**Ready-to-fly 2 m FPV glider**

**Who and why**
- For club pilots who want long, quiet flights with a first-person-view camera. They throw it by hand from a field with no runway.

**Goals**
- Span 2 m. For the car, it comes apart into items no longer than 1.15 m, with one screwdriver.
- Flying mass 1450 g with battery, without camera.
- Carries a 200 g camera and video link on a flat floor of at least 75 × 50 mm, with nothing ahead of the lens. Some owners add a 9 g pan servo (body 22.8 × 12.2 mm).
- Balances with or without the camera, on the same battery and without ballast.
- Stalls at 10 m/s or less with the camera, and lands slowly and steeply.
- Drive: 11.1 V, 350 W. At least 6 minutes at full power, with a fifth of the charge left.

**Loads and surroundings**
- Dives to 25 m/s and 6 g pull-outs with the camera aboard.
- Belly landings on damp grass, up to 15 g.
- The motor stops if the radio signal is lost.

**Must fit**
- Three-cell lithium polymer pack, 150 × 50 × 27 mm, 400 g, T connector. It is changed at the field without tools.
- Standard three-pole servo plugs, 2.54 mm pitch.
- The radio equipment must already hold its 2.4 GHz approval.

**Business**
- 10,000 a year.
- Factory cost €110 complete, without transmitter. Hand work is what usually breaks this figure.

**Shop and suppliers**
- A mid-sized model-aircraft maker. In house or close by: machining, sheet metal, plastics of all the common kinds, foam, woodworking, composite lay-up, printing, wire work and electronics assembly. Our bead-foam supplier carries a single grade, 150 kg/m³.

## Design

**What it has to lift, and how slowly**

I expect the 1450 g to be hard to hold, because the only foam weighs 150 kg/m³. So I size the structure for 1.66 kg, plus the 0.2 kg camera: 1.86 kg. A 2 m wing with a 204 mm root chord and tapered tips has 0.347 m². At a lift coefficient of 1.1 it stalls at √(2 × 1.86 × 9.81 / (1.225 × 0.347 × 1.1)) = 8.8 m/s, which a firm throw can reach. I use a flat-bottomed Clark Y section, which sits directly on the hull. Flaps that go down 35° give the steep approach.

**Where the propeller goes**

A nose propeller would spin in front of the lens and hit the grass first. One at the tail end would carry the 98 g motor about 460 mm further aft. That moves the balance 98 × 460 / 1660 = 27 mm, and the 400 g pack would have to go 113 mm forward to correct it, where the nose has no room. So the motor stands on a pylon behind the wing, and the propeller turns above a slim boom.

The hub is then about 219 mm above the belly, and level thrust would push the nose down. I tilt the shaft 18°, so that at the balance point (x = 355) the thrust line passes at about 153 mm. The lower tip of a 254 mm propeller clears the boom by about 10 mm; a 280 mm one would touch it.

With a power coefficient of 0.045, the 254 × 152 propeller takes about 230 W at 9,500 rpm, or 0.23 N·m. The 1050 rpm/V outrunner drives it directly, on its own two ball bearings. At the full 350 W the motor gives 0.29 N·m, and one 23 mm long is rated at only 0.25 N·m. So I take one 26 mm long, rated at 0.30 N·m. It is no wider, since the pylon has no room round the can. A 40 A controller covers its 35 A peak.

The blades fold when the motor brakes. At 11,650 rpm a 4.7 g blade with its centre at 60 mm pulls 0.0047 × 1220² × 0.060 = 420 N. Its 3 mm shoulder screw sees 30 MPa in double shear. Blades and yoke are glass-filled nylon. The yoke's pivot holes are drilled, because a core pin would leave a weld line just where the blade pulls. At its own hole the blade has 38 mm² left, which sees 11 MPa before the notch is counted; its fatigue life is to be tested by spinning.

The pylon is two nylon shells, for the motor's heat, closed round a 2 mm aluminium motor plate. A rib in each shell, 1.2 mm below the spinning can, keeps the motor leads away from it.

**A wing that comes apart**

A one-piece wing breaks the 1.15 m limit, and three pieces need two joints. I take two panels on a carbon joiner. At 6 g half the lift is 1.86 × 9.81 × 6 / 2 = 55 N, centred 455 mm out: 24.9 N·m at the middle. The 10 × 8 mm tube has a section modulus of 58 mm³, so it carries 430 MPa before I subtract the wing's own weight. Pultruded carbon stands roughly twice that.

Outboard, an 11 mm sleeve takes over and then a 10 × 9 mm spar, all on one axis. The sleeve alone, at the joiner's end, sees about 350 MPa, and the spar alone about 325 MPa. All three are bought tubes.

Solid panels would hold 5.4 litres of foam, which is 0.81 kg. So each panel is a 3 mm roof with ribs, open below, and closed with 0.075 mm polyester film. Flaps and ailerons are moulded in one with the panel on a 0.6 mm foam web, which leaves no hinges to buy or glue.

**Hull and trays**

A glass-fibre hull needs about an hour of hand work, or 10,000 hours a year, and the cost aim rules that out. Moulded halves need a long glued seam. I blow-mould pod and boom as one polypropylene piece, mostly 1.2 mm thick, and rout its openings in the top. Ahead of the tail skid the belly has no opening, so wet grass stays outside.

The two trays are 3 mm plywood, cut by laser without tooling. The battery tray is the loaded one. At 15 g the pack presses with 59 N over a 250 mm span, about 2.6 N·m. Where a window and the strap notches overlap, the bare sheet has only 27 mm³ of section modulus, and would see 96 MPa. Two girders glued on edge beneath bring that down to about 16 MPa, where birch plywood stands about 40 MPa.

The pack is pressed down wherever balance needs it on a long hook-and-loop strip. Without a camera its centre sits 84 mm along the tray; with 200 g on the deck it moves 85 mm aft.

**Six control surfaces**

The worst wing case is an aileron at 25 m/s and 20°. With a hinge coefficient of 0.35, 383 Pa × 0.0154 m² × 0.038 m × 0.35 gives 0.08 N·m. The servo arm is 13 mm and the horn's lever 16 mm, so the servo needs 0.064 N·m. That is above its 0.05 N·m continuous rating but well under its 0.15 N·m peak, and the load lasts seconds. A flap at 35° and 12 m/s needs about 0.025 N·m.

The elevator needs about 0.04 N·m and the rudder about 0.05 N·m, through 9.5 mm arms and 14.5 mm horn levers. Six equal 9 g servos therefore do.

Servos in the tail would use 23 mm of the pack's travel for balance. They sit under the wing instead, and push steel wires through carbon guide tubes in the boom. One nylon horn serves all six surfaces.

**Leads, and closing it up**

Wing servo leads run in a groove to the root and drop through the bay, with slack enough to lift the wing 150 mm. Flaps share one Y-lead and ailerons another. The controller lies on top of the wing in air from the pylon's vent, and its regulator feeds the bought, approved receiver. Pack, controller and motor join by plugs.

The latch's keeper and the trays go into the hull first, then the nut plates, the tail servos, guide tubes and wires, the receiver, the pylon bracket and the tail. Each wing panel is finished on the bench, film last but for its pushrods and horns. The wing goes down under two clamps with four screws, and then the pylon goes on.

The deck cover hooks under the pylon's front edge and is held at the nose by a quarter-turn key. The canopy snaps over it on four nylon clips. For transport the controller is peeled off its pad, the clamps come off, and each panel is drawn out sideways along the joiner until its plugs can be reached.

**Against the brief**

- Span 2 m: met.
- Longest item: met; the hull with its tail is 1044 mm, and a panel 1000 mm once the loose joiner is pulled out of it.
- One screwdriver: met; the four wing screws are cross-recessed.
- Mass 1450 g: missed. I estimate 1.66 kg, still to be weighed. Dense foam is the main cause, and a lighter grade is the cure. Our supplier has none, so before release the wings' estimated 0.35 kg of foam must come from a second one, at 40 kg/m³ or less; that saves about 0.25 kg, against the 210 g needed. The pack's place then has to be worked out again. The tail stays dense, since with the camera aboard the pack has too little room to go further aft and balance a lighter one. Ribs and hinge webs are to be tested in the new foam, and its price counted in the €110.
- Camera floor: met; about 87 × 58 mm between key and bulkhead, with a window for the pan servo. The key's grip stands about 4 mm above the floor ahead of the camera, so the lens has to sit higher than that. The canopy is dark, so the camera films with it off. The video transmitter has a 46 × 26 mm seat on the boom; the balance with it there is still to be worked out.
- Balance: estimated at 30% of the mean chord without the camera and 26% with it; to be tested. A much smaller pack balances only with a camera aboard.
- Stall: 8.8 m/s by calculation; to be flown, as is the steep landing.
- Drive: 350 W at 11.1 V is 31.5 A, within the motor's 35 A peak and the controller's 40 A. At 0.0091 N·m per ampere that is 0.29 N·m, just within the motor's 0.30 N·m continuous rating. The pylon encloses it, so its heat in a long full-power run is to be tested, as is the draw with this propeller. Its 0.23 N·m at 9,500 rpm needs only about 25 A, or 280 W; it takes 350 W only if the motor holds about 10,600 rpm, which isn't shown. Otherwise it needs more pitch, since the boom leaves no room for diameter. The pack's charge lasts 55.5 Wh × 0.8 / 350 W = 7.6 minutes: met by calculation.
- 6 g: met by calculation for the joiner. Sleeve and spar are thin roll-wrapped tubes, whose bending strength the supplier must state before release; if it doesn't clear their 350 and 325 MPa, they need thicker walls. The foam round the tubes is to be tested.
- 25 m/s: servo torque is met at peak rating; flutter is to be tested.
- 15 g landing: met by calculation for the battery tray; its lugs and screws, the camera floor and the hull are to be tested. The skid lands first only up to 13° nose up; beyond that the rudder does. This stays open: for a higher nose at touchdown the skid must be deeper, or the rudder's foot cut higher.
- Signal loss: the receiver closes the throttle; met. There is no fuse, since a blown one would also cut the radio.
- Pack and plugs: met. Radio approval is a condition of buying the receiver. A pack change needs no tools, but canopy and deck must both come off.
- €110: not costed; parts, tooling and minutes of hand work must be added up before release. The blown hull, moulded-in hinges, untooled plywood, bought tubes and repeated small parts serve it.

The lighter foam isn't in the model yet: its wings still have the 150 kg/m³ grade.

design.py (build123d, millimetres) builds the pieces and their assembly, and ends with product, the parts list, where each made piece names the folder of its shop programs. Its other words: bodies: what moves as one, the first standing still; joins: how the copies of a body hold; joints: a tree, each at 0 in the pose drawn; stops: copies that meet at the end of a range; loops: pins that close a linkage; cables: drawn only; order: each copy with the way it comes from, and how far; show: about six seconds of the product at work; bends: pressed aside as the other moves; limbs: a latch, tab or flap that bends as part of its piece; yearly: how many are made in a year; spec: the ratings, loads, sizes and flows of such a product; turn: leaves its place by turning; drives: what moves each axis; tools: tool points with their payload; balances: it walks, flies, swims or balances. Part 1 of 3:

FILE: design.py
import math
from bisect import bisect
from functools import cache
from itertools import accumulate, pairwise

from build123d import *

# Airframe datum: x aft from the nose, y to the right wing, z up from the belly.

SPAN, LENGTH = 2000, 1044
DRAFT = 1
FAR = 300  # reach of a cut that goes right through
SIDES = (-1, 1)  # left, right

# Body sections: x and z of the top, x and z of the bottom, half width, z of the widest line, fullness above and below
NOSE = [
    (0, 43, 0, 37, 3, 40, 2, 2),
    (1.5, 50, 1.5, 31, 9.5, 40, 2, 2),
    (5, 59, 5, 25, 16, 40, 2, 2),
    (11, 70, 11, 19, 22.5, 41, 2, 2.1),
    (21, 84, 21, 13, 29, 43, 2.1, 2.1),
    (41, 106, 41, 7, 37, 49, 2.1, 2.2),
    (66, 127, 66, 3, 43, 56, 2.1, 2.3),
    (106, 151, 106, 0.5, 49, 64, 2.2, 2.5),
    (156, 167, 156, 0, 52.5, 70, 2.2, 2.5),
    (206, 171, 206, 5, 52.5, 75, 2.3, 2.5),
]
POD_AND_BOOM = NOSE + [
    (266, 167, 266, 16, 50, 80, 2.5, 2.5),
    (336, 165, 336, 28, 46, 86, 2.7, 2.5),
    (406, 165, 406, 38, 41, 89, 2.9, 2.5),
    (480, 165, 480, 46, 35, 88, 3, 2.5),
    (515, 155, 515, 49, 31.5, 84, 3, 2.5),
    (534, 133, 534, 51, 29.5, 79, 2.8, 2.5),
    (543, 110, 543, 52, 28.5, 75, 2.5, 2.5),
    (550, 97, 550, 52.5, 27.5, 73, 2.4, 2.5),
    (564, 89.5, 564, 53.5, 26, 72, 2.4, 2.5),
    (600, 87, 600, 56, 23.5, 72, 2.5, 2.5),
    (700, 90, 700, 60, 18, 75, 2.6, 2.6),
    (800, 95, 800, 62.5, 15, 79, 2.8, 2.8),
    (845, 98.5, 845, 63, 15.5, 80, 3, 3),
    (880, 102, 880, 62, 17.5, 81, 3.4, 3.4),
    (912, 103, 912, 62, 18, 81, 3.6, 3.6),
]
CANOPY_TO_PYLON = NOSE + [
    (266, 167, 266, 16, 50, 80, 2.5, 2.5),
    (310, 163.5, 310, 34, 44, 88, 2.5, 2.5),
    (365, 163, 365, 48, 35, 101, 2.4, 2.6),
    (412, 169, 412, 55, 31.5, 110, 2.4, 2.8),
    (440, 178, 440, 58, 31, 114, 2.5, 3),
    (458, 188, 462, 60, 31, 117, 2.6, 3),
    (480, 205, 486, 64, 30.5, 122, 2.7, 3),
    (497, 219, 508, 74, 29.5, 135, 2.7, 3),
    (511, 228, 524, 92, 28, 160, 2.6, 2.8),
    (523, 233.5, 535, 121, 26.5, 190, 2.3, 2.4),
    (532, 236.5, 540, 154, 25, 207, 2.1, 2),
    (538, 238, 548, 181, 24, 213, 2, 2),
    (545, 239.5, 559, 195, 23.5, 217, 2, 2),
    (549, 240, 564, 198, 23, 219, 2, 2),
]

# Fuselage
HULL_WALL, END_WALL = 1.2, 1.5  # the parison's wall is programmed along its length, and thicker for the flats at nose and tail
SHOULDER = 3
NOSE_TOP, POD_TOP, WING_SEAT, TAIL_SEAT = 103, 123, 118, 98
STEP_FOOT, STEP_HEAD, SEAT_FRONT, STEP_R = 162, 183, 269, 12
PAD = (200, 263, 34, 4)  # front, rear, half width, height
HATCH = [(70, 22), (115, 35), (160, 41), (180, 40.5)]  # x and half width
BAY = [(323, 32), (456, 23)]
OPENING_R = 5
PLATFORM = (652, 698, 13, 95)  # video transmitter seat: front, rear, half width, top
VIDEO_SLOT = (629, 14, 5)  # x, length, width
STUB = (876, 955, 8.5, 57)  # skid and tail end: front, rear, half width, bottom
BOOM_END, BOOM_SWEEP = 910, 40
TAIL_SCREWS, DRIVER_HOLE = (886, 924), 6.2  # the screws go in through holes in the skid
DIMPLE_D = 6
TRAY_SCREWS = [(56, 34, 36), (305, 41, 57), (380, 34, 62), (455, 26, 62)]  # x, half width over the dimples' floors, z

# Canopy and deck cover
CANOPY_WALL, COVER_WALL, REBATE = 0.8, 1, 1
CANOPY_EDGE = [(0, 81), (178, 96), (208, 129), (259, 169)]  # sill, then the arc of the rear edge
CANOPY_HOLE = (150, 6)  # x, diameter
CANOPY_PINS = [(84, 95), (176, 106)]
COVER_NOSE = 41  # its tip is trimmed square
DECK, BULKHEAD_FOOT, BULKHEAD_LEAN = 112, 158, 42
PAN_HOLE = (113, 23.5, 12.5)  # x, and the window for a 9 g servo
PAN_NOTCHES = (30, 3.6)  # length over both, and width
DECK_VENT = (209, 20, 156)  # x, diameter, z
LATCH_X, LATCH_WELL = 62, 16
LATCH_WASHER, LATCH_GAP = (8, 13, 4), 2.7  # bore, diameter and free thickness, and the room that it is squeezed into
LATCH_RETAINER, LATCH_DETENT, LATCH_TRAVEL = (3, 6, 0.8), 0.4, 0.75  # retainer: bore, diameter, thickness
PIN_D, PIN_SHANK, PIN_LENGTH, PIN_STEM = 3, 2.2, 8, 0.8  # a canopy pin is an arrow clip
PIN_WING = (1.6, 0.7, 13)  # width, thickness, lead-in angle
PIN_BARB = (3.7, 2.8, 50)  # diameter, depth under the head, angle of its back
NAIL_GAP = 1.2  # behind the canopy, where a fingernail lifts it
SEAM_GAP = 0.3
SEAM = [(480, WING_SEAT + SEAM_GAP), (474, 155), (455, 190)]  # arc between cover and pylon
HOOK = (434, 467, 8, 3)  # holds the cover's rear under the pylon's front edge: front, rear, width, thickness
HOOK_AT, HOOK_SLOPE, CROWN_SLOPE = (458, 185.8), 20, 26  # x and z where it passes that edge

# Wing: the top of a Clark Y on a flat bottom, in per cent of the chord
CLARK_X = (0, 1.25, 2.5, 5, 10, 20, 30, 40, 50, 60, 70, 80, 90, 100)
CLARK_TOP = (3.5, 5.45, 6.5, 7.9, 9.6, 11.36, 11.7, 11.4, 10.52, 9.15, 7.35, 5.22, 2.8, 0.12)
CLARK_BOTTOM = (3.5, 1.45, 0.7, 0)
TRAILING_EDGE = 3  # the thinnest wall that foam fills
WING = [(0, 274, 478, 0), (440, 295, 484, 0), (860, 321, 474, 0)]  # y, leading edge, trailing edge, rise
WING_TIP = [WING[-1], (890, 333, 477, -2), (920, 352, 482, -3), (948, 379, 485, -0.5), (972, 412, 486, 8), (989, 446, 486, 18), (SPAN / 2, 472, 485, 26)]
HINGE_X, HINGE_Z = 441, 122.5
FLAP, AILERON = (70, 411), (452, 858)
FLAP_HORN, AILERON_HORN = 247, 636
WEB, WEB_LAND, END_SLOT = 0.6, 2.5, 1.5  # foam hinge
WING_SCREWS, WING_SCREW_Y = (301, 452), 12
POST_D, WING_SQUEEZE = 6, 0.4  # the clamps' posts pass through the foam, and seat when it has given so much
JOINER = (352, 128, 10, 500)  # x, z, diameter, length
JOINER_HOLE = 3  # in the top of each root
SLEEVE_D, SLEEVE_LENGTH = 11, 310
SPAR = (10, 0.5, 530)  # diameter, wall, length: it is glued into the sleeve, and its end stops the joiner
ROOF, SKIN, RIB, LEDGE, BAYS, SADDLE = 3, 0.075, 3.1, 4, 10, 7
HOLLOW_REAR, HOLLOW_START, HOLLOW_END, SKIN_HOLE = 433, 26, 856, 7
LEAD_GROOVE = (407, 13, 6.5)  # x, width, depth: a plug and socket lie in it beside a lead
SOCKET = (9, 3.8, 12)  # of an extension lead

# Tail: station, leading edge, trailing edge, and thickness, which is kept small in this dense foam
TAILPLANE = [(0, 853, 1002, 7.5), (190, 890, 996, 6)]
TAILPLANE_TIP = [TAILPLANE[-1], (205, 895, 995.5, 5.9), (218, 905, 995, 5.6), (228, 920, 994, 5.2), (234, 940, 991, 4.5), (236, 958, 985, 3.8)]
ELEVATOR_X = 966
ELEVATOR_NOTCH = [(981, 14), (1004, 33)]  # x and half width: the rudder swings 25 degrees in it at any elevator angle
FIN = [(62, 810, 1004, 8), (140, 864, 1019, 8), (255, 943, 1041, 6)]
FIN_TIP = [FIN[-1], (264, 950, 1043, 5.8), (272, 957, LENGTH, 5.5), (278, 967, 1042, 5), (281, 978, 1038, 4.4), (282, 988, 1032, 3.8)]
FIN_MARK = (951, 148, 18, 0.4)  # the mould's filling mark on the right side: x, z, diameter, depth
RUDDER_RAKE = 11.5
RUDDER_FOOT = [(950, 63.5), (993, 72), (1004.5, 77.5), (1010, 90)]  # it rises aft and rounds off, so that the skid lands first up to 13 degrees nose up
BRIDGE_CUT = (971, 103, 16)  # x, z, radius
FOOT = (872, 936, 11, 1.5)  # front, rear, height, wall
FOOT_SCREWS, FOOT_HOLE, FOOT_BOSS = (888, 920), 2.2, 7.5
FOOT_PAD = (14, 0.7)  # round each cross screw: length, and height over the side
FOOT_SQUEEZE = 0.6  # the foot presses so far into the tailplane when its bosses meet the boom

# Pylon and propeller; u runs aft along the shaft from the pylon's rear face
THRUST_AT, THRUST_TILT, BLADE_ANGLE = (551, 0, 217), 18, 22
PYLON_WALL, PYLON_MOUTH, MOUTH_FLAT = 1.5, 36, 13.7
TONGUE = (470, 483, 29, 132, 143)  # locates the deck cover's rear: front, rear, outer face, bottom, top
PYLON_VENT = (479, 204, 25, 16)  # x, z, length, width
PYLON_SCREWS = [(492, 205, 1), (474, 185, 1), (521, 174, -1)]  # x, z, side of the head
PYLON_FEET, PYLON_FOOT_Z, SMALL_PILOT = (486, 508), 127, 1.8
BRACKET = (481, 513, 23, 14, 3)  # front, rear, half width, height, wall
BRACKET_X = 496
PLATE_D, PLATE_T, PLATE_KEY = 43, 2, (4, 19.5)  # key: width, and distance from the shaft
PLATE_BORE, PLATE_HOLE, PLATE_VENT = 9, 3.2, (9, 13, 48)  # vents: diameter, radius, angle
PLATE_SCREWS = [(x, y) for x in (-17, 17) for y in (-6.5, 6.5)]  # through the shells' rear lip, ahead of the yoke
PLATE_THREAD, PLATE_PITCH, LIP_HOLE = 2.5, 0.45, 2.7
MOTOR_HOLES = [(9.5, 0), (-9.5, 0), (0, 12.5), (0, -12.5)]  # M3 on the 19 x 25 cross of the motor
CAN_D, BASE_D, MOTOR_H, SHAFT_D, SHAFT_END = 40, 32, 26, 4, 7.5
FENCE_GAP, FENCE_T, FENCE_START, FENCE_LENGTH = 1.2, 1.2, 4.3, 23  # rib under the motor's can; it starts so far ahead of the mounting face
PROP_D, PROP_PITCH = 254, 152
YOKE_D, YOKE_BACK, YOKE_WALL, YOKE_SEAT, YOKE_TOP = 45, 2.5, 2, 6.5, 10.5  # the motor's cooling air leaves by the gap ahead of the yoke
PIVOT_R, ROOT_R, ROOT_W, CHEEK, CHEEK_R = 25, 4, 8, 2.9, 5
PIVOT_D, PIVOT_HOLE, PIVOT_SHOULDER, PIVOT_THREAD = 3, 3.1, 14, (2, 4)  # a blade hangs on a plain shoulder; thread: diameter and length
BLADE = [(32, ROOT_W, 4.4), (35, 10, 4.3), (41, 18, 3.8), (48, 23, 3.2), (62, 22.5, 2.6), (80, 19, 2.1), (100, 14.5, 1.6), (116, 10, 1.3), (124, 6.5, 1.1), (PROP_D / 2, 3, 1)]  # radius, chord, thickness
BLADE_CAMBER, BLADE_BLEND = 0.04, 14  # share of the chord; length over which the neck becomes an aerofoil
BLADE_EDGE = 0.8  # the thinnest wall that filled nylon fills
BLADE_RAKE = 3  # forward, further than thrust can cone it: a running blade floats off its stop, and its neck is not bent
SPINNER = [(21, YOKE_BACK + YOKE_WALL), (18, 14), (12, 24.5), (5.5, 32.7), (0, 35)]  # radius, u
SPINNER_WALL, SPINNER_SCREW_R = 1.5, 11.5
COLLET = (-0.5, 24, 8.4, 6)  # front, rear, cone and stud diameter
COLLET_BORE, COLLET_THREAD, COLLET_SLIT = 8, 11.5, (0.6, 7)  # u of the bore's floor and of the thread's start, which lies on solid metal; slit width and end
COLLET_FLATS = (4, 3.5)  # across and long: a 4 mm spanner holds it while the nut is set to 2 N m
COLLET_GRIP = SHAFT_D - 0.03
CONE_D, CONE_FRONT = 12, 0.5

# Linkages
WIRE, WIRE_R = 1.4, 1.8
WIRE_THREAD, WIRE_PITCH, WIRE_THREADED = 1.6, 0.35, 9
Z_CROSS, Z_TIP = 2.8, 3
HORN_BASE, HORN_T, HORN_BLADE, HORN_GRIP = (11, 12), 1.2, 1.6, 6
HORN_AFT, HORN_REACH, HORN_HOLE = 9, 11.5, 1.8
HORN_SCREWS, HORN_SCREW_HOLE, HORN_BOSS = [(1, -3.4), (1, 3.4)], 1.9, 3.6
CLEVIS = (21, 11, 2.4, 1.3, 4)  # length, slot length, gap, cheek, height
CLEVIS_PIN, CLEVIS_GRIP = 1.6, 6
ARM_LONG, ARM_SHORT = 13, 9.5
WING_SERVO_X = 385
TAIL_SERVO = (385, 15.5)  # x and distance from the middle
ELEVATOR_HORN_Y, RUDDER_HORN_Z = -16, 76
CONNECTOR = (5, 7.5, 2.6)  # barrel diameter, height, and height of the wire
CONNECTOR_STUD = 4.2  # under the arm: it runs right through the lock nut's ring
GUIDE_D, GUIDE_BORE, GUIDE_SLOT = 3, 2, 2

# Trays
PLY, LUG_T, LUG_W, LUG_SHOULDER, LUG_TOP = 3, 6, 14, 4, 4
LUG_PILOT, SERVO_PILOT = 1.6, 1.4
SERVO_RAIL = (46, 8, 2.3)  # length, width, and from its holes to the window
LEAD_NOTCH = (3.8, 1.4)  # width and depth: a tail servo goes down one width inboard with its lead in this notch, and then slides over
BATTERY_TRAY = [(-11, 31), (12, 32), (85, 37), (262, 37)]  # length from the nose screws, and half width
TRAY_SLOT, TRAY_PITCH, TRAY_SLOT_LENGTH = 4, 8, 50
GIRDER = (11, 239, 34, 6)  # under each side of the battery tray: front, rear, outer face, depth
GIRDER_TABS, TAB_LENGTH = (92, 148, 212), 20
SERVO_TRAY = [(322, 35), (380, 32), (467, 25)]
FORMER = (444, 26, 26, 10)  # x, width, height, tab
RECEIVER = (339, 24, 36, 12)  # x, length, width, height
Y_SOCKET_AT, THROTTLE_SOCKET_AT = (428, 18), (486, 13)
LEAD_LOOP = (495, 103, 91)  # the wing leads' slack, which lets the wing be lifted 150: rear end, upper and lower run
CONTROLLER = (364, 58, 26, 10)  # x, length, width, height
T_PLUG_X, PAD_T = 226, 2
BULLET_X, BULLET_D, BULLET_PITCH = 416, 4.8, 5.5
FRONT_CLAMP = (273, 322, 24, 145.5)  # front, rear, half width, top
REAR_CLAMP = (437, 467, 22)
CLAMP_WALL, CLAMP_RIM, CLAMP_SEATS = 1.6, 126, (141.5, 129.8)
NUT_PLATE = (24, 54, 2)  # length, width, wall
NUT_PLATE_SCREWS = [(9, -7), (9, 7)]
KEEPER = (17, 36, 2)
KEEPER_SCREWS = [(x, y) for x in (-4.5, 4.5) for y in (-13.5, 13.5)]
TOE, TOE_RAMP, STEM_D = (13, 3, 2.4), 0.7, 4
PACK = (150, 50, 27)  # 5000 mAh; a 2200 mAh pack balances with the camera on the deck
PACK_AT = 84  # along the tray: it balances at x = 355, 30% of the mean chord. With a 200 g camera it lies 85 further aft, at 26%
PACK_STRIP = (20, 250, 20)  # hook and loop under the pack wherever it lies: front, rear, width
STRAPS, STRAP_W = (66, 122), 20  # both are closed through the hatch, and the rear one holds the pack in every place
AERIAL, AERIAL_AT = (30, 8, 1.4), (165, 32)  # on the battery tray

# Micro servo, 9 g
SERVO_L, SERVO_W, SERVO_EARS, SERVO_EAR_T, SERVO_HOLES = 22.8, 12.2, 32.3, 2.5, 27.8
SERVO_UP, SERVO_DOWN, SERVO_AXIS, SERVO_COLLAR, SERVO_SPLINE = 6.8, 15.9, 6.1, 4, 4.8
ARM_TOP, ARM_T = 15, 1.5
SERVO_MID = SERVO_AXIS - SERVO_L / 2
SERVO_SCREWS = [SERVO_MID - SERVO_HOLES / 2, SERVO_MID + SERVO_HOLES / 2]

SPAR_START = JOINER[3] / 2 + 0.2
TAIL_MID = TAIL_SEAT + TAILPLANE[0][3] / 2
TAIL_TOP = TAIL_SEAT + TAILPLANE[0][3]
FORK_HALF, FOOT_HALF = ROOT_W / 2 + CHEEK + 0.08, FIN[0][3] / 2 + FOOT[3] + FOOT_PAD[1] + 0.1
PIVOT_U = YOKE_BACK + YOKE_WALL + ROOT_R + 0.03
LOW = (Align.CENTER, Align.CENTER, Align.MIN)
HIGH = (Align.CENTER, Align.CENTER, Align.MAX)
THRUST = Plane(THRUST_AT, x_dir=(0, 1, 0), z_dir=(math.cos(math.radians(THRUST_TILT)), 0, math.sin(math.radians(THRUST_TILT))))
RUDDER = Plane((ELEVATOR_X, 0, TAIL_MID), x_dir=(math.cos(math.radians(RUDDER_RAKE)), 0, -math.sin(math.radians(RUDDER_RAKE))), z_dir=(math.sin(math.radians(RUDDER_RAKE)), 0, math.cos(math.radians(RUDDER_RAKE))))


def tan(degrees):
    return math.tan(math.radians(degrees))


def between(rows, at):
    """The row of a table at a station, on straight lines."""
    a, b = next((pair for pair in zip(rows, rows[1:]) if at <= pair[1][0]), rows[-2:])
    return [p + (q - p) * (at - a[0]) / (b[0] - a[0]) for p, q in zip(a, b)]


def faired(rows, step):
    """More rows, on curves that pass through the given ones and never overshoot them."""
    spans = [max(math.dist(a[:2], b[:2]), math.dist(a[2:4], b[2:4])) for a, b in zip(rows, rows[1:])]
    rates = [[(q - p) / h for p, q in zip(a, b)] for a, b, h in zip(rows, rows[1:], spans)]
    inner = [[3 * (g + h) / ((g + 2 * h) / p + (2 * g + h) / q) if p * q > 0 else 0 for p, q in zip(a, b)] for a, b, g, h in zip(rates, rates[1:], spans, spans[1:])]
    slopes, starts = [rates[0], *inner, rates[-1]], [0, *accumulate(spans)]
    marks = [0]
    while marks[-1] < starts[-1]:  # close together where the rows are, and opening out gently
        marks.append(marks[-1] + min(step, *(0.7 * h + 0.15 * max(s - marks[-1], marks[-1] - s - h, 0) for s, h in zip(starts, spans))))
    out = []
    for mark in (m * starts[-1] / marks[-1] for m in marks):
        k = min(bisect(starts, mark), len(spans)) - 1
        h, t = spans[k], (mark - starts[k]) / spans[k]
        out.append([(1 + 2 * t) * (1 - t) ** 2 * a + t * (1 - t) ** 2 * h * p + t * t * (3 - 2 * t) * b + t * t * (t - 1) * h * q for a, b, p, q in zip(rows[k], rows[k + 1], slopes[k], slopes[k + 1])])
    return out


def ring(x_top, top, x_bottom, bottom, half, mid, above, below, first, count=28):
    """Points round one egg-shaped section, counted from the keel and beginning with first."""
    points = []
    for k in range(count):
        turn = 2 * math.pi * (k + first) / count
        up = (1 - math.cos(turn)) / 2
        z = bottom + (top - bottom) * up
        reach, power = (top - mid, above) if z > mid else (mid - bottom, below)
        y = half * max(1 - abs((z - mid) / reach) ** power, 0) ** (1 / power) if 1e-9 < up < 1 - 1e-9 else 0
        points.append(Vector(x_bottom + (x_top - x_bottom) * up, math.copysign(y, math.sin(turn)), z))
    return points


def skin(rows, inset, first):
    """The smooth body through a table of sections, or the one that lies inset inside it."""
    rings, wires = [ring(*row, first) for row in faired(rows, 24)], []
    for i, points in enumerate(rings):
        before, after, moved = rings[max(i - 1, 0)], rings[min(i + 1, len(rings) - 1)], []
        for k, p in enumerate(points):
            nxt = points[(k + 1) % len(points)]
            along = sum(((b - a).normalized() for a, b in ((before[k], p), (p, after[k])) if a is not b), Vector())
            around = (nxt - p).normalized() + (p - points[k - 1]).normalized()
            moved.append(p + along.cross(around).normalized() * inset)
        if i in (0, len(rings) - 1):
            end = Plane(points[0], z_dir=(points[9] - points[0]).cross(points[18] - points[0]))
            moved = [p - end.z_dir * (p - end.origin).dot(end.z_dir) + Vector(inset if i == 0 else -inset, 0, 0) for p in moved]
        wires.append(Wire([Edge.make_spline(moved, periodic=True, parameters=list(range(len(moved) + 1)))]))
    return Solid.make_loft(wires)


@cache
def lower_skin(inset=0):
    return skin(POD_AND_BOOM, inset, 2)


@cache
def upper_skin(inset=0):
    return skin(CANOPY_TO_PYLON, inset, 3)


def across(outline, half=FAR):
    """A side view, drawn on the centre plane, taken right across the airframe."""
    return Solid.extrude(Face(outline).moved(Pos(0, -half, 0)), (0, 2 * half, 0))


def side_wire(*runs):
    """A closed side view: lists of (x, z) are straight runs, a tuple of three is an arc."""
    edges, marks = [], []
    for run in runs:
        points = [Vector(x, 0, z) for x, z in run]
        if marks and (marks[-1] - points[0]).length > 1e-6:
            edges.append(Edge.make_line(marks[-1], points[0]))
        edges += [Edge.make_three_point_arc(*points)] if isinstance(run, tuple) else [Edge.make_line(a, b) for a, b in zip(points, points[1:])]
        marks += points
    return Wire([*edges, Edge.make_line(marks[-1], marks[0])])


def rod(start, end, d, taper=0):
    """A round bar between two points, d across at the first."""
    way = Vector(end) - Vector(start)
    place = Plane(Vector(start), z_dir=way)
    return Solid.make_cone(d / 2, d / 2 - way.length * tan(taper), way.length, place) if taper else Solid.make_cylinder(d / 2, way.length, place)


def peg(start, end, d, taper, ease=0):
    """A drafted boss or dimple that runs into a sculpted skin, d across at its start, where ease breaks its edge."""
    way = Vector(end) - Vector(start)
    place = Plane(Vector(start), z_dir=way)
    rim = lambda z, r: Wire([Edge.make_spline([place.from_local_coords((r * math.cos(k * math.pi / 8), r * math.sin(k * math.pi / 8), z)) for k in range(1, 17)], periodic=True, parameters=list(range(17)))])
    return Solid.make_loft([*([rim(0, d / 2 - ease)] if ease else []), rim(ease, d / 2 + ease * tan(taper)), rim(way.length, d / 2 + way.length * tan(taper))], ruled=True)


def block(x0, x1, y0, y1, z0, z1):
    return Solid.make_box(x1 - x0, y1 - y0, z1 - z0, Plane((x0, y0, z0)))


def mound(x0, x1, half, z0, z1, taper, radius, y=0):
    """A drafted block with round corners, x0 to x1 by twice half at z1, and wider towards z0."""
    grow = abs(z1 - z0) * tan(taper)
    rims = [(Wire.make_rect(x1 - x0 + 2 * g, 2 * (half + g), Plane(((x0 + x1) / 2, y, z))), radius + g) for z, g in ((z0, grow), (z1, 0))]
    return Solid.make_loft([rim.fillet_2d(r, rim.vertices()) for rim, r in rims], ruled=True)


def bump(x0, x1, half, z0, z1, sides, ends, radius, wall):
    """A raised flat on a blown skin, whose sides and ends lean by these angles; with a wall, the room under it."""
    rims = []
    for z in (z0, z1 - wall):
        wider, longer = ((z1 - z) * tan(lean) - wall / math.cos(math.radians(lean)) for lean in (sides, ends))
        rim = Wire.make_rect(x1 - x0 + 2 * longer, 2 * (half + wider), Plane(((x0 + x1) / 2, 0, z)))
        rims.append(rim.fillet_2d(radius + wider, rim.vertices()))
    return Solid.make_loft(rims, ruled=True)


def plan(rows):
    """The corners of a symmetric plan view, from x and half width."""
    return [(x, -y) for x, y in rows] + [(x, y) for x, y in rows[::-1]]


def hit(body, start, way):
    """Where a line first meets a body's surface, and the normal there."""
    return min(body.find_intersection_points(Axis(start, way)), key=lambda found: (found[0] - Vector(start)).length)


def above_pod(drop=0):
    """All that lies over the fuselage's top line: nose, step, pod and wing seat."""
    shift, nose = drop * tan(22), NOSE_TOP - drop * (END_WALL / HULL_WALL - 1)
    corners = [(-10, nose), (STEP_FOOT + shift, nose), (STEP_HEAD + shift, POD_TOP), (SEAT_FRONT - shift / 2, POD_TOP), (SEAT_FRONT + 10 - shift / 2, WING_SEAT), (600, WING_SEAT)]
    with BuildLine(Plane.XZ) as line:
        FilletPolyline(*[(x, z - drop) for x, z in corners], radius=[STEP_R + k * drop for k in (4, -2, -1, 1)])
        Polyline((600, WING_SEAT - drop), (600, FAR), (-10, FAR), (-10, nose - drop))
    return across(line.wire())


def canopy_rim(grow=0, short=0):
    """The canopy's seat seen from the side, or its trimmed edge, which ends short of the seat's rear."""
    (x0, z0), *arc = CANOPY_EDGE
    (x1, z1), (x2, z2), (x3, z3) = [(x - short, z) for x, z in arc]
    return [[(x0 - 10, z0 - grow - 1)], ((x1 + 0.4 * grow, z1 - grow), (x2 + 0.7 * grow, z2 - 0.7 * grow), (x3 + 1.7 * grow, z3)), [(x3 + 1.7 * grow + 15, z3 + 10)]]


def canopy_zone(grow=0, short=0):
    return across(side_wire(*canopy_rim(grow, short), [(CANOPY_EDGE[0][0] - 10, CANOPY_EDGE[-1][1] + 10)]))


def flat_topped(inset, wall):
    """Pod and boom under the top line, with round shoulders."""
    body = (lower_skin(inset) - above_pod(wall)).solid()
    flank = body.faces().sort_by(SortBy.AREA)[-1]
    return body.fillet(SHOULDER - wall / 2, [e for e in flank.edges() if e.center().Z > NOSE_TOP - 3 and e.center().X < 560])


def tail_stub(wall):
    """Skid and tail end; it runs on as the neck through which the hull is blown."""
    front, rear, half, bottom = STUB
    floor, top = bottom + wall, TAIL_SEAT + 5
    toe, heel, keel = front + wall * tan(20), rear - 22 - wall * tan(13), 4 - wall * tan(27)
    with BuildPart() as stub:
        with BuildSketch(Plane.XZ):
            Polygon((toe, floor), (heel, floor), (rear + 10, floor + 16), (rear + 10, top), (toe - 12, top), (toe - 12, floor + 10), align=None)
        extrude(amount=half + 1, both=True)
        with BuildSketch(Plane.YZ):
            chine = floor + (half - wall - keel) * tan(54)
            Polygon((keel, floor), (half - wall, chine), (half - wall, top), (wall - half, top), (wall - half, chine), (-keel, floor), align=None)
        extrude(amount=LENGTH, mode=Mode.INTERSECT)
    return stub.part


@cache
def fuselage_body(wall=0):
    """The fuselage's outside, or with a wall the room inside it."""
    zone, end_wall = canopy_zone(wall + 0.2), wall * END_WALL / HULL_WALL
    with BuildPart() as body:
        add([flat_topped(wall, wall) - zone, flat_topped(wall + REBATE, wall) & zone])  # rebated for the canopy
        if wall:  # the inside follows the rebate more gently
            add(flat_topped(wall + REBATE / 2, wall) & (zone - canopy_zone(0.5)))
        for side in SIDES:  # the boom steps in to the tail stub
            add(Pos(BOOM_END, side * STUB[2], 0) * Rot(0, 0, side * BOOM_SWEEP) * block(-end_wall, 30, -30, 30, 0, FAR), mode=Mode.SUBTRACT)
        front, rear, half, height = PAD
        add(bump(front, rear, half, POD_TOP - 2, POD_TOP + height, 33, 33, 3, wall))
        front, rear, half, top = PLATFORM
        add(bump(front, rear, half, top - 13, top, 6, 33, 4, wall))
        x, length, width = VIDEO_SLOT
        add(bump(x - length / 2 - 3, x + length / 2 + 3, width / 2 + 3, top - 11, top - 3, 33, 33, 4.5, wall))
        add(tail_stub(wall))
        add(block(800, LENGTH, -FAR, FAR, TAIL_SEAT - end_wall, FAR), mode=Mode.SUBTRACT)
        add([peg((x, side * (floor - wall), z), (x, side * (floor + 14), z), DIMPLE_D + 1.9 * wall, 10, 1.3 * wall) for x, floor, z in TRAY_SCREWS for side in SIDES], mode=Mode.SUBTRACT)
        if wall:  # the melt rounds the creases about the dimples
            flanks = body.faces().sort_by(SortBy.AREA)[-1]
            fillet([e for e in flanks.edges() for x, _, z in TRAY_SCREWS if math.dist((e.center().X, e.center().Z), (x, z)) < 1.5 * DIMPLE_D], 1.3)
    return body.part


def opening(rows, z):
    """A routed opening in the fuselage's top, from z upward."""
    with BuildPart() as cut:
        with BuildSketch(Plane.XY.offset(z)) as outline:
            Polygon(*plan(rows), align=None)
            fillet(outline.vertices(), OPENING_R)
        extrude(amount=40)
    return cut.part


def video_slot():
    x, length, width = VIDEO_SLOT
    with BuildPart() as cut:
        with BuildSketch(Plane.XY.offset(PLATFORM[3])):
            with Locations((x, 0)):
                SlotOverall(length, width)
        extrude(amount=-6)
    return cut.part


def upright_slot(x, length, width, radius, z0, z1):
    box = block(x - length / 2, x + length / 2, -width / 2, width / 2, z0, z1)
    return box.fillet(radius, box.edges().filter_by(Axis.Z))


def keyhole(z0, z1, bore=STEM_D + 0.5, play=0.6):
    """The slot that the latch's toe passes."""
    return upright_slot(LATCH_X, TOE[1] + play, TOE[0] + 3, 1.6, z0, z1) + rod((LATCH_X, 0, z0), (LATCH_X, 0, z1), bore)


def hull_keyhole():
    """It also passes the latch's retainer, and lets the key swing up with the cover's nose."""
    return keyhole(NOSE_TOP - 3, NOSE_TOP + 1, LATCH_RETAINER[1] + 1, 2)


def deck_cut(drop=0):
    """All that lies over the camera deck and ahead of its bulkhead."""
    foot = BULKHEAD_FOOT + drop * tan(24)
    return across(side_wire([(-10, DECK - drop), (foot, DECK - drop), (foot + 80 * tan(BULKHEAD_LEAN), DECK + 80 - drop), (-10, DECK + 80)]))


@cache
def cover_body(wall=0):
    """The deck cover's outside, or with a wall the room under it."""
    zone = canopy_zone(wall + 0.2)
    with BuildPart() as body:
        add([upper_skin(wall) - zone, upper_skin(wall + REBATE) & zone])  # rebated for the canopy
        add(deck_cut(wall), mode=Mode.SUBTRACT)
        x, d, z = DECK_VENT
        add(peg((x, 0, z - wall), (x, 0, z + 18), d + 3 + 0.83 * wall, 45), mode=Mode.SUBTRACT)
        add(peg((LATCH_X, 0, NOSE_TOP + COVER_WALL - wall), (LATCH_X, 0, DECK + 1), LATCH_WELL + 1.8 * wall, 5), mode=Mode.SUBTRACT)
    return body.part


def cover_rim():
    """The cover's trimmed edge, seen from the side: along the fuselage, over the wing and up the pylon."""
    lift, (le, te) = 0.2, WING[0][1:3]
    over = lambda x: (x, wing_top(x, 0) + 0.6)
    (x0, z0), (x1, z1), (x2, z2) = [(x - SEAM_GAP, z) for x, z in SEAM]
    return [
        [(COVER_NOSE, NOSE_TOP + 12), (COVER_NOSE, NOSE_TOP)],
        ((STEP_FOOT - 5, NOSE_TOP), (STEP_FOOT - 0.7, NOSE_TOP + 0.9), (STEP_FOOT + 3.2, NOSE_TOP + 3.4)),
        ((STEP_HEAD - 3.7, POD_TOP - 3.1), (STEP_HEAD + 0.2, POD_TOP - 0.7), (STEP_HEAD + 4.8, POD_TOP + lift)),
        ((le - 1, POD_TOP + lift), (le + 2.5, wing_top(le + 2.5, 0) + 0.8), over(le + 12)),
        (over(le + 12), over(le + 31), over(le + 55)),
        (over(le + 55), over(le + 125), over(te - 1)),
        ((x0, over(te - 1)[1]), (x1, z1), (x2, z2)),
        [(x2 - 10, z2 + 12)],
    ]


def hollow_hull():
    """The fuselage as blown, with its neck trimmed off at the tail."""
    neck = block(STUB[1], LENGTH, -FAR, FAR, 0, FAR)
    (*outside, end), (*inside, mouth) = ((fuselage_body(wall) - neck).faces().sort_by(Axis.X) for wall in (0, HULL_WALL))
    return Solid(Shell([*outside, *inside, Face(end.outer_wire(), [mouth.outer_wire()])]))


def make_fuselage():
    with BuildPart() as fuselage:
        add(hollow_hull())
        add(opening(HATCH, NOSE_TOP - 4), mode=Mode.SUBTRACT)
        add(opening(BAY, WING_SEAT - 4), mode=Mode.SUBTRACT)
        add(hull_keyhole(), mode=Mode.SUBTRACT)
        add(video_slot(), mode=Mode.SUBTRACT)
        add([rod(at, Vector(at) + Vector(way).normalized() * depth, d) for at, way, d, depth, _ in fuselage_holes()], mode=Mode.SUBTRACT)
        add([rod(at, Vector(at) + Vector(way) * (sink - d) / 2, sink, 45) for at, way, d, _, sink in fuselage_holes() if sink], mode=Mode.SUBTRACT)
    return fuselage.part


@cache
def fuselage_holes():
    """The drilled holes: mouth, direction, diameter, depth, countersink."""
    down, holes = (0, 0, -1), []
    holes += [((x, side * floor, z), (0, -side, 0), 2.4, 4, 0) for x, floor, z in TRAY_SCREWS for side in SIDES]
    holes += [((LATCH_X + x, y, NOSE_TOP), down, 2.2, 4, 0) for x, y in KEEPER_SCREWS]
    for x in (*WING_SCREWS, BRACKET_X):
        holes += [((x + dx, y, WING_SEAT), down, 2.2, 4, 4) for dx, y in NUT_PLATE_SCREWS]
    holes += [((x, side * WING_SCREW_Y, WING_SEAT), down, 3.4, 4, 0) for x in (WING_SCREWS[0], BRACKET_X) for side in SIDES]
    holes += [((BRACKET_X, 0, WING_SEAT), down, 9, 6, 0)]
    holes += [((x, 0, z), (0, 0, way), d, 5, 0) for x in TAIL_SCREWS for z, way, d in ((TAIL_SEAT, -1, 3.4), (STUB[3], 1, DRIVER_HOLE))]
    holes += [(tuple(place.position - inward * 0.2), tuple(inward), PIN_D + 0.1, 4.5, 0) for place in canopy_pin_places() for inward in [-place.z_axis.direction]]
    for name in ("elevator", "rudder"):
        line = tail_line(name)
        holes += [(tuple(on_line(line, BOOM_END)), tuple(-line.direction), GUIDE_D + 0.1, 11, 0)]
    return holes


@cache
def canopy_pin_places():
    """Each pin's place on the canopy's outside, z outward."""
    found = [hit(upper_skin(), (x, side * 80, z), (0, -side, 0)) for x, z in CANOPY_PINS for side in SIDES]
    return [Plane(at, z_dir=normal).location for at, normal in found]


def pan_window():
    """Takes a 9 g servo, for those who pan their camera."""
    x, length, width = PAN_HOLE
    return upright_slot(x, length, width, 1.6, DECK - 3, DECK + 1) + upright_slot(x, *PAN_NOTCHES, 1.6, DECK - 3, DECK + 1)


def deck_vent():
    x, d, z = DECK_VENT
    return rod((x, 0, z - 3), (x, 0, z + 2), d)


def make_deck_cover():
    with BuildPart() as cover:
        add(cover_body())
        add(cover_body(COVER_WALL), mode=Mode.SUBTRACT)
        add(across(side_wire(*cover_rim(), [(COVER_NOSE, FAR)])), mode=Mode.INTERSECT)
        add([pan_window(), deck_vent(), keyhole(NOSE_TOP - 1, NOSE_TOP + 3)], mode=Mode.SUBTRACT)
    return cover.part


def make_cover_hook():
    """Glued under the cover's crown. Its tail slopes the way that the cover slides out, so the cover's rear is held down as long as the latch keeps it from sliding."""
    (front, rear, width, thick), (x, z) = HOOK, HOOK_AT
    back = lambda at: z - (at - x) * tan(HOOK_SLOPE)
    knee = (x - 2, z - thick)
    with BuildPart() as hook:
        with BuildSketch(Plane.XZ):
            Polygon((front, knee[1] - (knee[0] - front) * tan(CROWN_SLOPE)), knee, (rear, back(rear) - thick), (rear, back(rear) - 1.5), (rear - 2, back(rear - 2)), (front, back(front)), align=None)
        extrude(amount=width / 2, both=True, taper=DRAFT)
        add(upper_skin(COVER_WALL), mode=Mode.INTERSECT)
    return hook.part


def canopy_holes():
    """Mouth, direction and diameter of the vent and of the four pins' holes."""
    at, normal = hit(upper_skin(), (CANOPY_HOLE[0], 0, FAR), (0, 0, -1))
    return [(at, -normal, CANOPY_HOLE[1])] + [(place.position, -place.z_axis.direction, PIN_D) for place in canopy_pin_places()]


def make_canopy():
    with BuildPart() as canopy:
        add(upper_skin())
        add(upper_skin(CANOPY_WALL), mode=Mode.SUBTRACT)
        add(canopy_zone(short=NAIL_GAP), mode=Mode.INTERSECT)
        add([rod(at - way, at + way * 2, d) for at, way, d in canopy_holes()], mode=Mode.SUBTRACT)
    return canopy.part


def pylon_zone():
    """All that lies behind the cover's seam, over the fuselage and ahead of the propeller."""
    (x0, z0), _, (x2, z2) = SEAM
    low, high = (THRUST.from_local_coords((0, v, 2)) for v in (-80, 40))
    return across(side_wire(tuple(SEAM), [(x2 - 10, z2 + 12), (high.X, high.Z), (low.X, low.Z), (low.X, z0)]))


def along_shaft(u0, u1, d):
    return rod(THRUST.from_local_coords((0, 0, u0)), THRUST.from_local_coords((0, 0, u1)), d)


def motor_face():
    return -PYLON_WALL - PLATE_T


def drafted_slab(side, u0, lean0, u1, lean1):
    """A slab across the shaft in one shell. Its faces lie at u0 and u1 beside the motor plate's keys, and lean by the draft."""
    corners = [(side * y, -40, u + lean * (y - PLATE_KEY[1]) * tan(DRAFT)) for y, u, lean in ((-3, u0, lean0), (35, u0, lean0), (35, u1, lean1), (-3, u1, lean1))]
    return THRUST.location * Solid.extrude(Face(Wire.make_polygon(corners)), (0, 80, 0))


def pylon_bores(side, grow=0):
    """The sunk screw holes, which the cavity side of the mould forms."""
    bores = [peg((x, side * (BRACKET[2] + PYLON_WALL - grow), PYLON_FOOT_Z), (x, side * 40, PYLON_FOOT_Z), 4.6 + 2 * grow, 2 * DRAFT) for x in PYLON_FEET]
    return bores + [peg((x, side * (PYLON_WALL - grow), z), (x, side * 40, z), 5.8 + 2 * grow, 2 * DRAFT) for x, z, head in PYLON_SCREWS if head == side]


def tongue_block(side, inner, outer, grow=0):
    """The tongue's side view, between two distances from its outer face."""
    front, rear, face, bottom, top = TONGUE
    return block(front - grow, rear, *sorted(side * (face + y) for y in (inner, outer)), bottom - grow, top + grow)


def pylon_mouth(u0, grow=0):
    """The opening in the rear lip; the motor plate's screws stand beside its flats."""
    return along_shaft(u0, 12, PYLON_MOUTH + 2 * grow) & (THRUST.location * block(-MOUTH_FLAT - grow, MOUTH_FLAT + grow, -40, 40, -20, 20))


def lip_holes(side):
    """Mouth and direction of the drilled holes for the motor plate's screws."""
    return [(THRUST.from_local_coords((x, y, (PLATE_KEY[1] - abs(x)) * tan(DRAFT))), -THRUST.z_dir) for x, y in PLATE_SCREWS if x * side > 0]


def lead_fence(side):
    """Keeps the motor's leads off its spinning can: they pass round the rib's aft edge, and lie between it and the wall."""
    middle = THRUST.from_local_coords((0, -CAN_D / 2 - FENCE_GAP - FENCE_T / 2, motor_face() - FENCE_START - FENCE_LENGTH / 2))
    with BuildPart() as fence:
        with BuildSketch(Plane(middle, x_dir=THRUST.z_dir, z_dir=(0, side, 0))):
            SlotOverall(FENCE_LENGTH, FENCE_T)
        extrude(amount=CAN_D, taper=-DRAFT / 2)
    return fence.part


def pylon_moulding(side):
    with BuildPart() as shell:
        add(upper_skin() & pylon_zone())
        add(upper_skin(PYLON_WALL), mode=Mode.SUBTRACT)
        inside = upper_skin(PYLON_WALL / 2) & block(450, 600, -FAR, FAR, SEAM[0][1], FAR)
        seat = THRUST.location * block(*sorted((side * MOUTH_FLAT, side * 30)), -10, 10, motor_face() + PLATE_T, -1)  # flat, for the motor plate
        fittings = [drafted_slab(side, motor_face() + PLATE_T + 0.2, -1, 1, 1) + seat - pylon_mouth(-9)]  # rear lip
        fittings += [THRUST.location * block(*sorted((side * (PLATE_KEY[1] + 0.5), side * (PLATE_KEY[1] + 6))), -PLATE_KEY[0] / 2 + 0.1, PLATE_KEY[0] / 2 - 0.1, motor_face() - 1, -1)]  # key
        fittings += [peg((x, side * BRACKET[2], PYLON_FOOT_Z), (x, side * 40, PYLON_FOOT_Z), 7.4, 2 * DRAFT) for x in PYLON_FEET]
        fittings += [peg((x, -side, z), (x, side * 40, z), 8.4 if head == side else 5.4, 2 * DRAFT) for x, z, head in PYLON_SCREWS]
        fittings += [lead_fence(side)]
        add([fitting & inside for fitting in fittings])
        tongue = tongue_block(side, -2, 0)
        nose = tongue.edges().group_by(Axis.X)[0].sort_by(Axis.Y)[0 if side < 0 else -1]
        add(tongue.chamfer(0.6, None, [nose]) + (tongue_block(side, -2, 0.7) & pylon_zone()))
        add(block(400, 600, min(0, side * FAR), max(0, side * FAR), 0, FAR), mode=Mode.INTERSECT)
        add(drafted_slab(side, 0, -1, 9, 1), mode=Mode.SUBTRACT)
        add(pylon_bores(side), mode=Mode.SUBTRACT)
        add([rod((x, side * 20, PYLON_FOOT_Z), (x, side * 30, PYLON_FOOT_Z), 2.4) for x in PYLON_FEET], mode=Mode.SUBTRACT)
        add([rod((x, -side, z), (x, side * 3, z), 3.2) if head == side else rod((x, -side, z), (x, side * (17 if side < 0 else 23), z), 2.3, 0.6) for x, z, head in PYLON_SCREWS], mode=Mode.SUBTRACT)
        add(pylon_vent(), mode=Mode.SUBTRACT)
    return shell.part


def pylon_vent(grow=0):
    x, z, length, width = PYLON_VENT
    slope = Plane((x, 0, z), x_dir=(1, 0, 0.85), z_dir=(-0.85, 0, 1)).offset(-5)
    return Solid.extrude(Face(Wire.make_ellipse(length / 2 + grow, width / 2 + grow, slope)), slope.z_dir * 12)


def pylon_shell(side):
    with BuildPart() as shell:
        add(pylon_moulding(side))
        add([rod(at - way, at + way * (PYLON_WALL + 0.5), LIP_HOLE) for at, way in lip_holes(side)], mode=Mode.SUBTRACT)
    return shell.part


def make_left_pylon_shell():
    return pylon_shell(-1)


def make_right_pylon_shell():
    return pylon_shell(1)


def wing_top(x, y):
    """Height of the wing's upper surface."""
    _, le, te, _ = between(WING, abs(y))
    share = 100 * (x - le) / (te - le)
    return WING_SEAT + between(CLARK_FAIRED, share)[1] * (te - le) / 100 + TRAILING_EDGE * (share / 100) ** 2


CLARK_FAIRED = [row[:2] for row in faired([(x, z, x, z) for x, z in zip(CLARK_X, CLARK_TOP)], 2)]


def airfoil_depth(chord):
    """What a section's heights are per cent of: short tip chords are kept thick enough to mould."""
    return max(chord, 0.7 * chord + 20)


def airfoil(y, le, te, rise):
    chord = te - le
    depth = airfoil_depth(chord)
    point = lambda x, z, extra=0: Vector(le + chord * x / 100, y, WING_SEAT + rise + depth * z / 100 + extra * (x / 100) ** 2)
    lower = [point(x, z) for x, z in zip(CLARK_X, CLARK_BOTTOM)][:0:-1]
    upper = [point(x, z, TRAILING_EDGE) for x, z in zip(CLARK_X, CLARK_TOP)]
    marks = [0, *accumulate(math.dist(a, b) for a, b in pairwise([*list(zip(CLARK_X, CLARK_BOTTOM))[:0:-1], *zip(CLARK_X, CLARK_TOP)]))]
    heel = point(100, 0)
    return Wire([Edge.make_spline(lower + upper, parameters=marks), Edge.make_line(upper[-1], heel), Edge.make_line(heel, lower[0])])


def tip_rows(rows, step):
    return [row[:1] + row[1:2] + row[3:] for row in faired([(row[0], row[1], *row[:1], *row[2:]) for row in rows], step)]


def wing_tip_rows():
    return tip_rows(WING_TIP, 14)


def hinge_groove(x, z, y0, y1, way, flank):
    """One side of a foam hinge: a vee along y that leaves the web."""
    floor, deep = z + way * WEB / 2, 14
    return Solid.extrude(Face(Wire.make_polygon([(x - WEB_LAND / 2, y0, floor), (x + WEB_LAND / 2, y0, floor), (x + WEB_LAND / 2 + deep * tan(flank), y0, floor + way * deep), (x - WEB_LAND / 2 - deep * tan(flank), y0, floor + way * deep)])), (0, y1 - y0, 0))


def horn_pocket(place):
    """Two flats for a horn and its backplate, and the holes for the backplate's bosses."""
    long, wide = (size / 2 + 0.3 for size in HORN_BASE)
    cuts = [mound(-HORN_AFT, long + 12, wide, 6, 0, 2, 1), mound(-HORN_AFT, long, wide, -HORN_GRIP - 8, -HORN_GRIP, 2, 1)]
    return [place * cut for cut in cuts + [rod((x, y, -HORN_GRIP - 1), (x, y, 1), HORN_BOSS + 0.2) for x, y in HORN_SCREWS]]


def wing_horn_place(y):
    return Location((HINGE_X + HORN_AFT, y, WING_SEAT), (180, 0, 0))


def wing_rod_offset():
    """From the plane of a horn to the middle of the servo arm that drives it."""
    return WIRE_R + Z_CROSS


def servo_ears_y(horn_y):
    return horn_y + wing_rod_offset() + ARM_TOP - ARM_T / 2


def wing_pockets():
    """What the lower half of the mould forms in a right wing: the channel for sleeve and spar, servo pockets and lead groove."""
    under, deep = WING_SEAT - 2, WING_SEAT + SERVO_W
    pockets = []
    x, z = JOINER[:2]
    for d, y0, y1 in ((SLEEVE_D, -5, SLEEVE_LENGTH + 0.3), (SPAR[0], SPAR_START, SPAR_START + SPAR[2] + 0.3)):
        flare = d / 2 + (z - under) * tan(DRAFT)
        slot = side_wire([(x - flare, under)], ((x - d / 2, z), (x, z + d / 2), (x + d / 2, z)), [(x + flare, under)])
        pockets.append(Solid.extrude(Face(slot).moved(Pos(0, y0, 0)), (0, y1 - y0, 0)))
    x, width, depth = LEAD_GROOVE
    for horn_y in (FLAP_HORN, AILERON_HORN):
        ears, mid = servo_ears_y(horn_y), WING_SERVO_X + SERVO_MID
        low, high = ears - SERVO_UP, ears + SERVO_DOWN
        pockets.append(mound(mid - SERVO_L / 2, mid + SERVO_L / 2, (high - low) / 2 + 0.1, under, deep, DRAFT, 0.5, (low + high) / 2))
        pockets.append(mound(mid - SERVO_EARS / 2 - 0.3, mid + SERVO_EARS / 2 + 0.3, SERVO_EAR_T / 2 + 0.3, under, deep + 0.2, DRAFT, 0.5, ears - SERVO_EAR_T / 2))
        pockets.append(mound(WING_SERVO_X - 11, WING_SERVO_X + 11, 6.5, under, deep + 0.2, DRAFT, 2, low - 6))
        pockets.append(mound(WING_SERVO_X, x + 1, 3, under, deep - 3, DRAFT, 1, high - 4))
    last = servo_ears_y(AILERON_HORN) + SERVO_DOWN
    return pockets + [mound(x - width / 2, x + width / 2, (last + 5) / 2, under, WING_SEAT + depth, 3, 1, (last - 5) / 2)]


def servo_bay(horn_y):
    """Front, rear, inner and outer end of the room that a wing servo, its arm and its plug take."""
    ears, mid = servo_ears_y(horn_y), WING_SERVO_X + SERVO_MID
    return mid - SERVO_EARS / 2 - 0.5, LEAD_GROOVE[0] + LEAD_GROOVE[1] / 2 + 0.5, ears - SERVO_UP - 13, ears + SERVO_DOWN + 0.5


def skin_front(y):
    """Where the flat of the underside begins."""
    _, le, te, _ = between(WING, abs(y))
    return le + (te - le) * CLARK_X[len(CLARK_BOTTOM) - 1] / 100 + 0.5

def skin_outline(gap):
    stations = (gap or -5, WING[1][0], HOLLOW_END + LEDGE - gap)
    rear = HOLLOW_REAR + LEDGE - gap
    return [(skin_front(y) + gap, y) for y in stations] + [(rear, stations[-1]), (rear, stations[0])]


def hollow_section(y):
    front, under = skin_front(y) + LEDGE, WING_SEAT - 2
    stations = [front + (HOLLOW_REAR - front) * (k / 8) ** 1.5 for k in range(9)]
    roof = [Vector(x, y, wing_top(x, y) - (ROOF + 0.1) * math.hypot(1, (wing_top(x + 2, y) - wing_top(x - 2, y)) / 4)) for x in stations]
    feet = [Vector(p.X + way * (p.Z - under) * tan(DRAFT), y, under) for p, way in ((roof[-1], 1), (roof[0], -1))]
    return Wire([Edge.make_spline(roof, parameters=list(range(9))), *(Edge.make_line(a, b) for a, b in pairwise([roof[-1], *feet, roof[0]]))])


def wing_hollow():
    """The bays of a right wing: all under the roof but the solid root, ribs, the spar's saddle and the servos' blocks."""
    def wall(x0, x1, y0, y1):
        return mound(x0, x1, (y1 - y0) / 2, WING_SEAT + 30, WING_SEAT - 3, 0.6, 1, (y0 + y1) / 2)

    walls = [wall(250, 470, -5, HOLLOW_START), wall(250, 470, HOLLOW_END, HOLLOW_END + 10)]
    walls += [wall(250, 470, y - RIB / 2, y + RIB / 2) for y in (HOLLOW_END * k / BAYS for k in range(1, BAYS))]
    walls += [wall(JOINER[0] - SADDLE / 2, JOINER[0] + SADDLE / 2, -5, SPAR_START + SPAR[2])]
    walls += [wall(x0 - RIB, x1 + RIB, y0 - RIB, y1 + RIB) for x0, x1, y0, y1 in map(servo_bay, (FLAP_HORN, AILERON_HORN))]
    return Solid.make_loft([hollow_section(row[0]) for row in WING], ruled=True) - walls


@cache
def wing_panel():
    with BuildPart() as wing:
        add(Solid.make_loft([airfoil(*row) for row in WING], ruled=True))
        add(Solid.make_loft([airfoil(*row) for row in wing_tip_rows()]))
        for y0, y1 in (FLAP, AILERON):
            add([hinge_groove(HINGE_X, HINGE_Z, y0, y1, 1, 10), hinge_groove(HINGE_X, HINGE_Z, y0, y1, -1, 20)], mode=Mode.SUBTRACT)
            add([block(HINGE_X - WEB_LAND / 2, 500, y - END_SLOT / 2, y + END_SLOT / 2, WING_SEAT - 5, WING_SEAT + 20) for y in (y0, y1)], mode=Mode.SUBTRACT)
        for y in (FLAP_HORN, AILERON_HORN):
            add(horn_pocket(wing_horn_place(y))[1:], mode=Mode.SUBTRACT)
        add(wing_hollow(), mode=Mode.SUBTRACT)
        with BuildSketch(Plane.XY.offset(WING_SEAT + SKIN)):
            Polygon(*skin_outline(0)[::-1], align=None)
        extrude(amount=-2, mode=Mode.SUBTRACT)
        for pocket in wing_pockets():
            add(pocket, mode=Mode.SUBTRACT)
        add([rod((x, WING_SCREW_Y, WING_SEAT - 1), (x, WING_SCREW_Y, WING_SEAT + 30), POST_D + 0.4) for x in WING_SCREWS], mode=Mode.SUBTRACT)
        add(rod((JOINER[0], WING_SCREW_Y, JOINER[1]), (JOINER[0], WING_SCREW_Y, WING_SEAT + 30), JOINER_HOLE), mode=Mode.SUBTRACT)
    return wing.part


def make_right_wing():
    return wing_panel()


def make_left_wing():
    with BuildPart() as wing:
        add(mirror(wing_panel(), Plane.XZ, mode=Mode.PRIVATE))
    return wing.part


def skin_windows():
    """Front, rear, inner and outer end: one for each servo, and one at the root for their leads."""
    x, width, _ = LEAD_GROOVE
    return [servo_bay(FLAP_HORN), servo_bay(AILERON_HORN), (x - width / 2 - 1, x + width / 2 + 1, 8, 32)]


def make_wing_skin():
    """Stuck under a right wing once the leads are laid. The same die cuts the left one from film that is fed the other way up."""
    with BuildPart() as sheet:
        with BuildSketch():
            Polygon(*skin_outline(0.3)[::-1], align=None)
            for x0, x1, y0, y1 in skin_windows():
                with Locations(((x0 + x1) / 2, (y0 + y1) / 2)):
                    RectangleRounded(x1 - x0, y1 - y0, 1, mode=Mode.SUBTRACT)
            with Locations((WING_SCREWS[0], WING_SCREW_Y)):
                Circle(SKIN_HOLE / 2, mode=Mode.SUBTRACT)
        extrude(amount=SKIN)
    return sheet.part


def plate_section(le, te, thick, place):
    """A tail section: round nose, flat sides and a tapered rear; place turns (x, height) into a point."""
    nose, tail, half = min(24, 0.4 * (te - le)), min(27, 0.45 * (te - le)), thick / 2
    front = [place(le + nose * (1 - math.cos(turn)), half * math.sin(turn)) for turn in (math.pi * k / 8 for k in range(-4, 5))]
    rear = [front[-1], place(te - tail, half), place(te, TRAILING_EDGE / 2), place(te, -TRAILING_EDGE / 2), place(te - tail, -half), front[0]]
    return Wire([Edge.make_spline(front, parameters=list(range(9))), *(Edge.make_line(a, b) for a, b in pairwise(rear))])


def elevator_horn_place():
    return Location((ELEVATOR_X + HORN_AFT, ELEVATOR_HORN_Y, TAIL_MID - HORN_GRIP / 2), (180, 0, 0))


def rudder_horn_place():
    x = ELEVATOR_X + (RUDDER_HORN_Z - TAIL_MID) * tan(RUDDER_RAKE)
    return Location((x + HORN_AFT + 1, HORN_GRIP / 2, RUDDER_HORN_Z), (-90, 0, 0))


def make_tailplane():
    def section(y, le, te, thick, side):
        return plate_section(le, te, thick, lambda x, h: Vector(x, side * y, TAIL_MID + h))

    with BuildPart() as tailplane:
        add(Solid.make_loft([section(*TAILPLANE[1], -1), section(*TAILPLANE[0], 1), section(*TAILPLANE[1], 1)], ruled=True))
        for side in SIDES:
            add(Solid.make_loft([section(*row, side) for row in tip_rows(TAILPLANE_TIP, 12)]))
        add([hinge_groove(ELEVATOR_X, TAIL_MID, -FAR, FAR, way, 12) for way in SIDES], mode=Mode.SUBTRACT)
        with BuildSketch(Plane.XY.offset(TAIL_MID)):
            Polygon(*plan(ELEVATOR_NOTCH), align=None)
        extrude(amount=10, both=True, mode=Mode.SUBTRACT)
        add(horn_pocket(elevator_horn_place()), mode=Mode.SUBTRACT)
        front, rear, _, wall = FOOT
        add(mound(front - 0.2, rear + 0.2, FOOT_HALF + 0.3, TAIL_TOP + 1, TAIL_TOP - wall + FOOT_SQUEEZE, 2, 0.5), mode=Mode.SUBTRACT)
        add([rod((x, 0, TAIL_SEAT - 1), (x, 0, TAIL_TOP), FOOT_BOSS + 0.3) for x in TAIL_SCREWS], mode=Mode.SUBTRACT)
    return tailplane.part


def fin_notch():
    """The fin's lower outline: toe on the boom, base on the tailplane, hook round the elevator's bridge."""
    x, z, r = BRIDGE_CUT
    toe, hinge = TAILPLANE[0][1] - 1, lambda height: (ELEVATOR_X + (height - TAIL_MID) * tan(RUDDER_RAKE) + WEB_LAND / 2 + 0.2, height)
    base = [(790, 50), (790, TAIL_SEAT + 0.3), (toe - 3, TAIL_SEAT + 0.3), (toe + 2, TAIL_TOP - 1.5), (toe + 14, TAIL_TOP), (x - 10, TAIL_TOP), (x - 5, z + r)]
    return across(side_wire(base, ((x, z + r), (x + r, z), (x, z - r)), [hinge(z - r), hinge(50)]), 20)


def make_fin():
    """Built about the rudder's hinge line, which is its z axis."""
    def section(z, le, te, thick):
        return plate_section(le, te, thick, lambda x, h: RUDDER.to_local_coords(Vector(x, h, z)))

    local = RUDDER.location.inverse()
    with BuildPart() as fin:
        add(Solid.make_loft([section(*row) for row in FIN], ruled=True))
        add(Solid.make_loft([section(*row) for row in tip_rows(FIN_TIP, 12)]))
        add(local * fin_notch(), mode=Mode.SUBTRACT)
        toe, *heel = RUDDER_FOOT
        add(local * across(side_wire([toe], tuple(heel), [(LENGTH, heel[-1][1]), (LENGTH, 50), (toe[0], 50)]), 20), mode=Mode.SUBTRACT)
        x, z, d, depth = FIN_MARK
        add(local * rod((x, between(FIN, z)[3] / 2 - depth, z), (x, 9, z), d, -10), mode=Mode.SUBTRACT)
        add([Rot(90, 0, 0) * hinge_groove(0, 0, -FAR, FAR, way, 15) for way in SIDES], mode=Mode.SUBTRACT)
        add([local * cut for cut in horn_pocket(rudder_horn_place())], mode=Mode.SUBTRACT)
        add([local * rod((x, -9, TAIL_TOP + FOOT[2] / 2), (x, 9, TAIL_TOP + FOOT[2] / 2), FOOT_HOLE) for x in FOOT_SCREWS], mode=Mode.SUBTRACT)
    return fin.part


def horn_eye(place):
    return (place * Pos(-HORN_AFT, 0, HORN_REACH)).position


def tail_line(name):
    """The line of a tail pushrod, from the connector on its servo's arm to its horn. The two cross in the boom."""
    side, place = (1, elevator_horn_place()) if name == "elevator" else (-1, rudder_horn_place())
    start = Vector(TAIL_SERVO[0], side * (TAIL_SERVO[1] - ARM_SHORT), servo_tray_top() + ARM_TOP + CONNECTOR[2])
    return Axis(start, horn_eye(place) - start)


def on_line(line, x):
    return line.position + line.direction * ((x - line.position.X) / line.direction.X)


def servo_tray_top():
    return TRAY_SCREWS[2][2] - LUG_SHOULDER + PLY


def blade_section(r, chord, thick):
    """The front face, mean line and back face at a radius, each from leading to trailing edge: a NACA four-digit section that grows out of the square neck."""
    out = r - BLADE[0][0]
    foil = (1 - math.cos(math.pi * min(out / BLADE_BLEND, 1))) / 2
    slope = foil * PROP_PITCH / (2 * math.pi * r)
    slant = math.hypot(1, slope)

    def point(share, way):
        form = 5 * (0.2969 * math.sqrt(share) - 0.126 * share - 0.3516 * share**2 + 0.2843 * share**3 - 0.1036 * share**4)
        half = foil * (BLADE_EDGE / 2 + (thick - BLADE_EDGE) * form) + (1 - foil) * thick / 2
        arch = foil * BLADE_CAMBER * chord * (4 * share * (1 - share) - 0.8)  # about the section's centroid, so that the pull bends nothing
        y = chord / slant * (share - 0.5 + 0.07 * foil)
        return Vector(r - PIVOT_R, y, slope * y + slant * (way * half - arch) - out * tan(BLADE_RAKE))

    return [[point((1 - math.cos(math.pi * k / 8)) / 2, way) for k in range(9)] for way in (-1, 0, 1)]
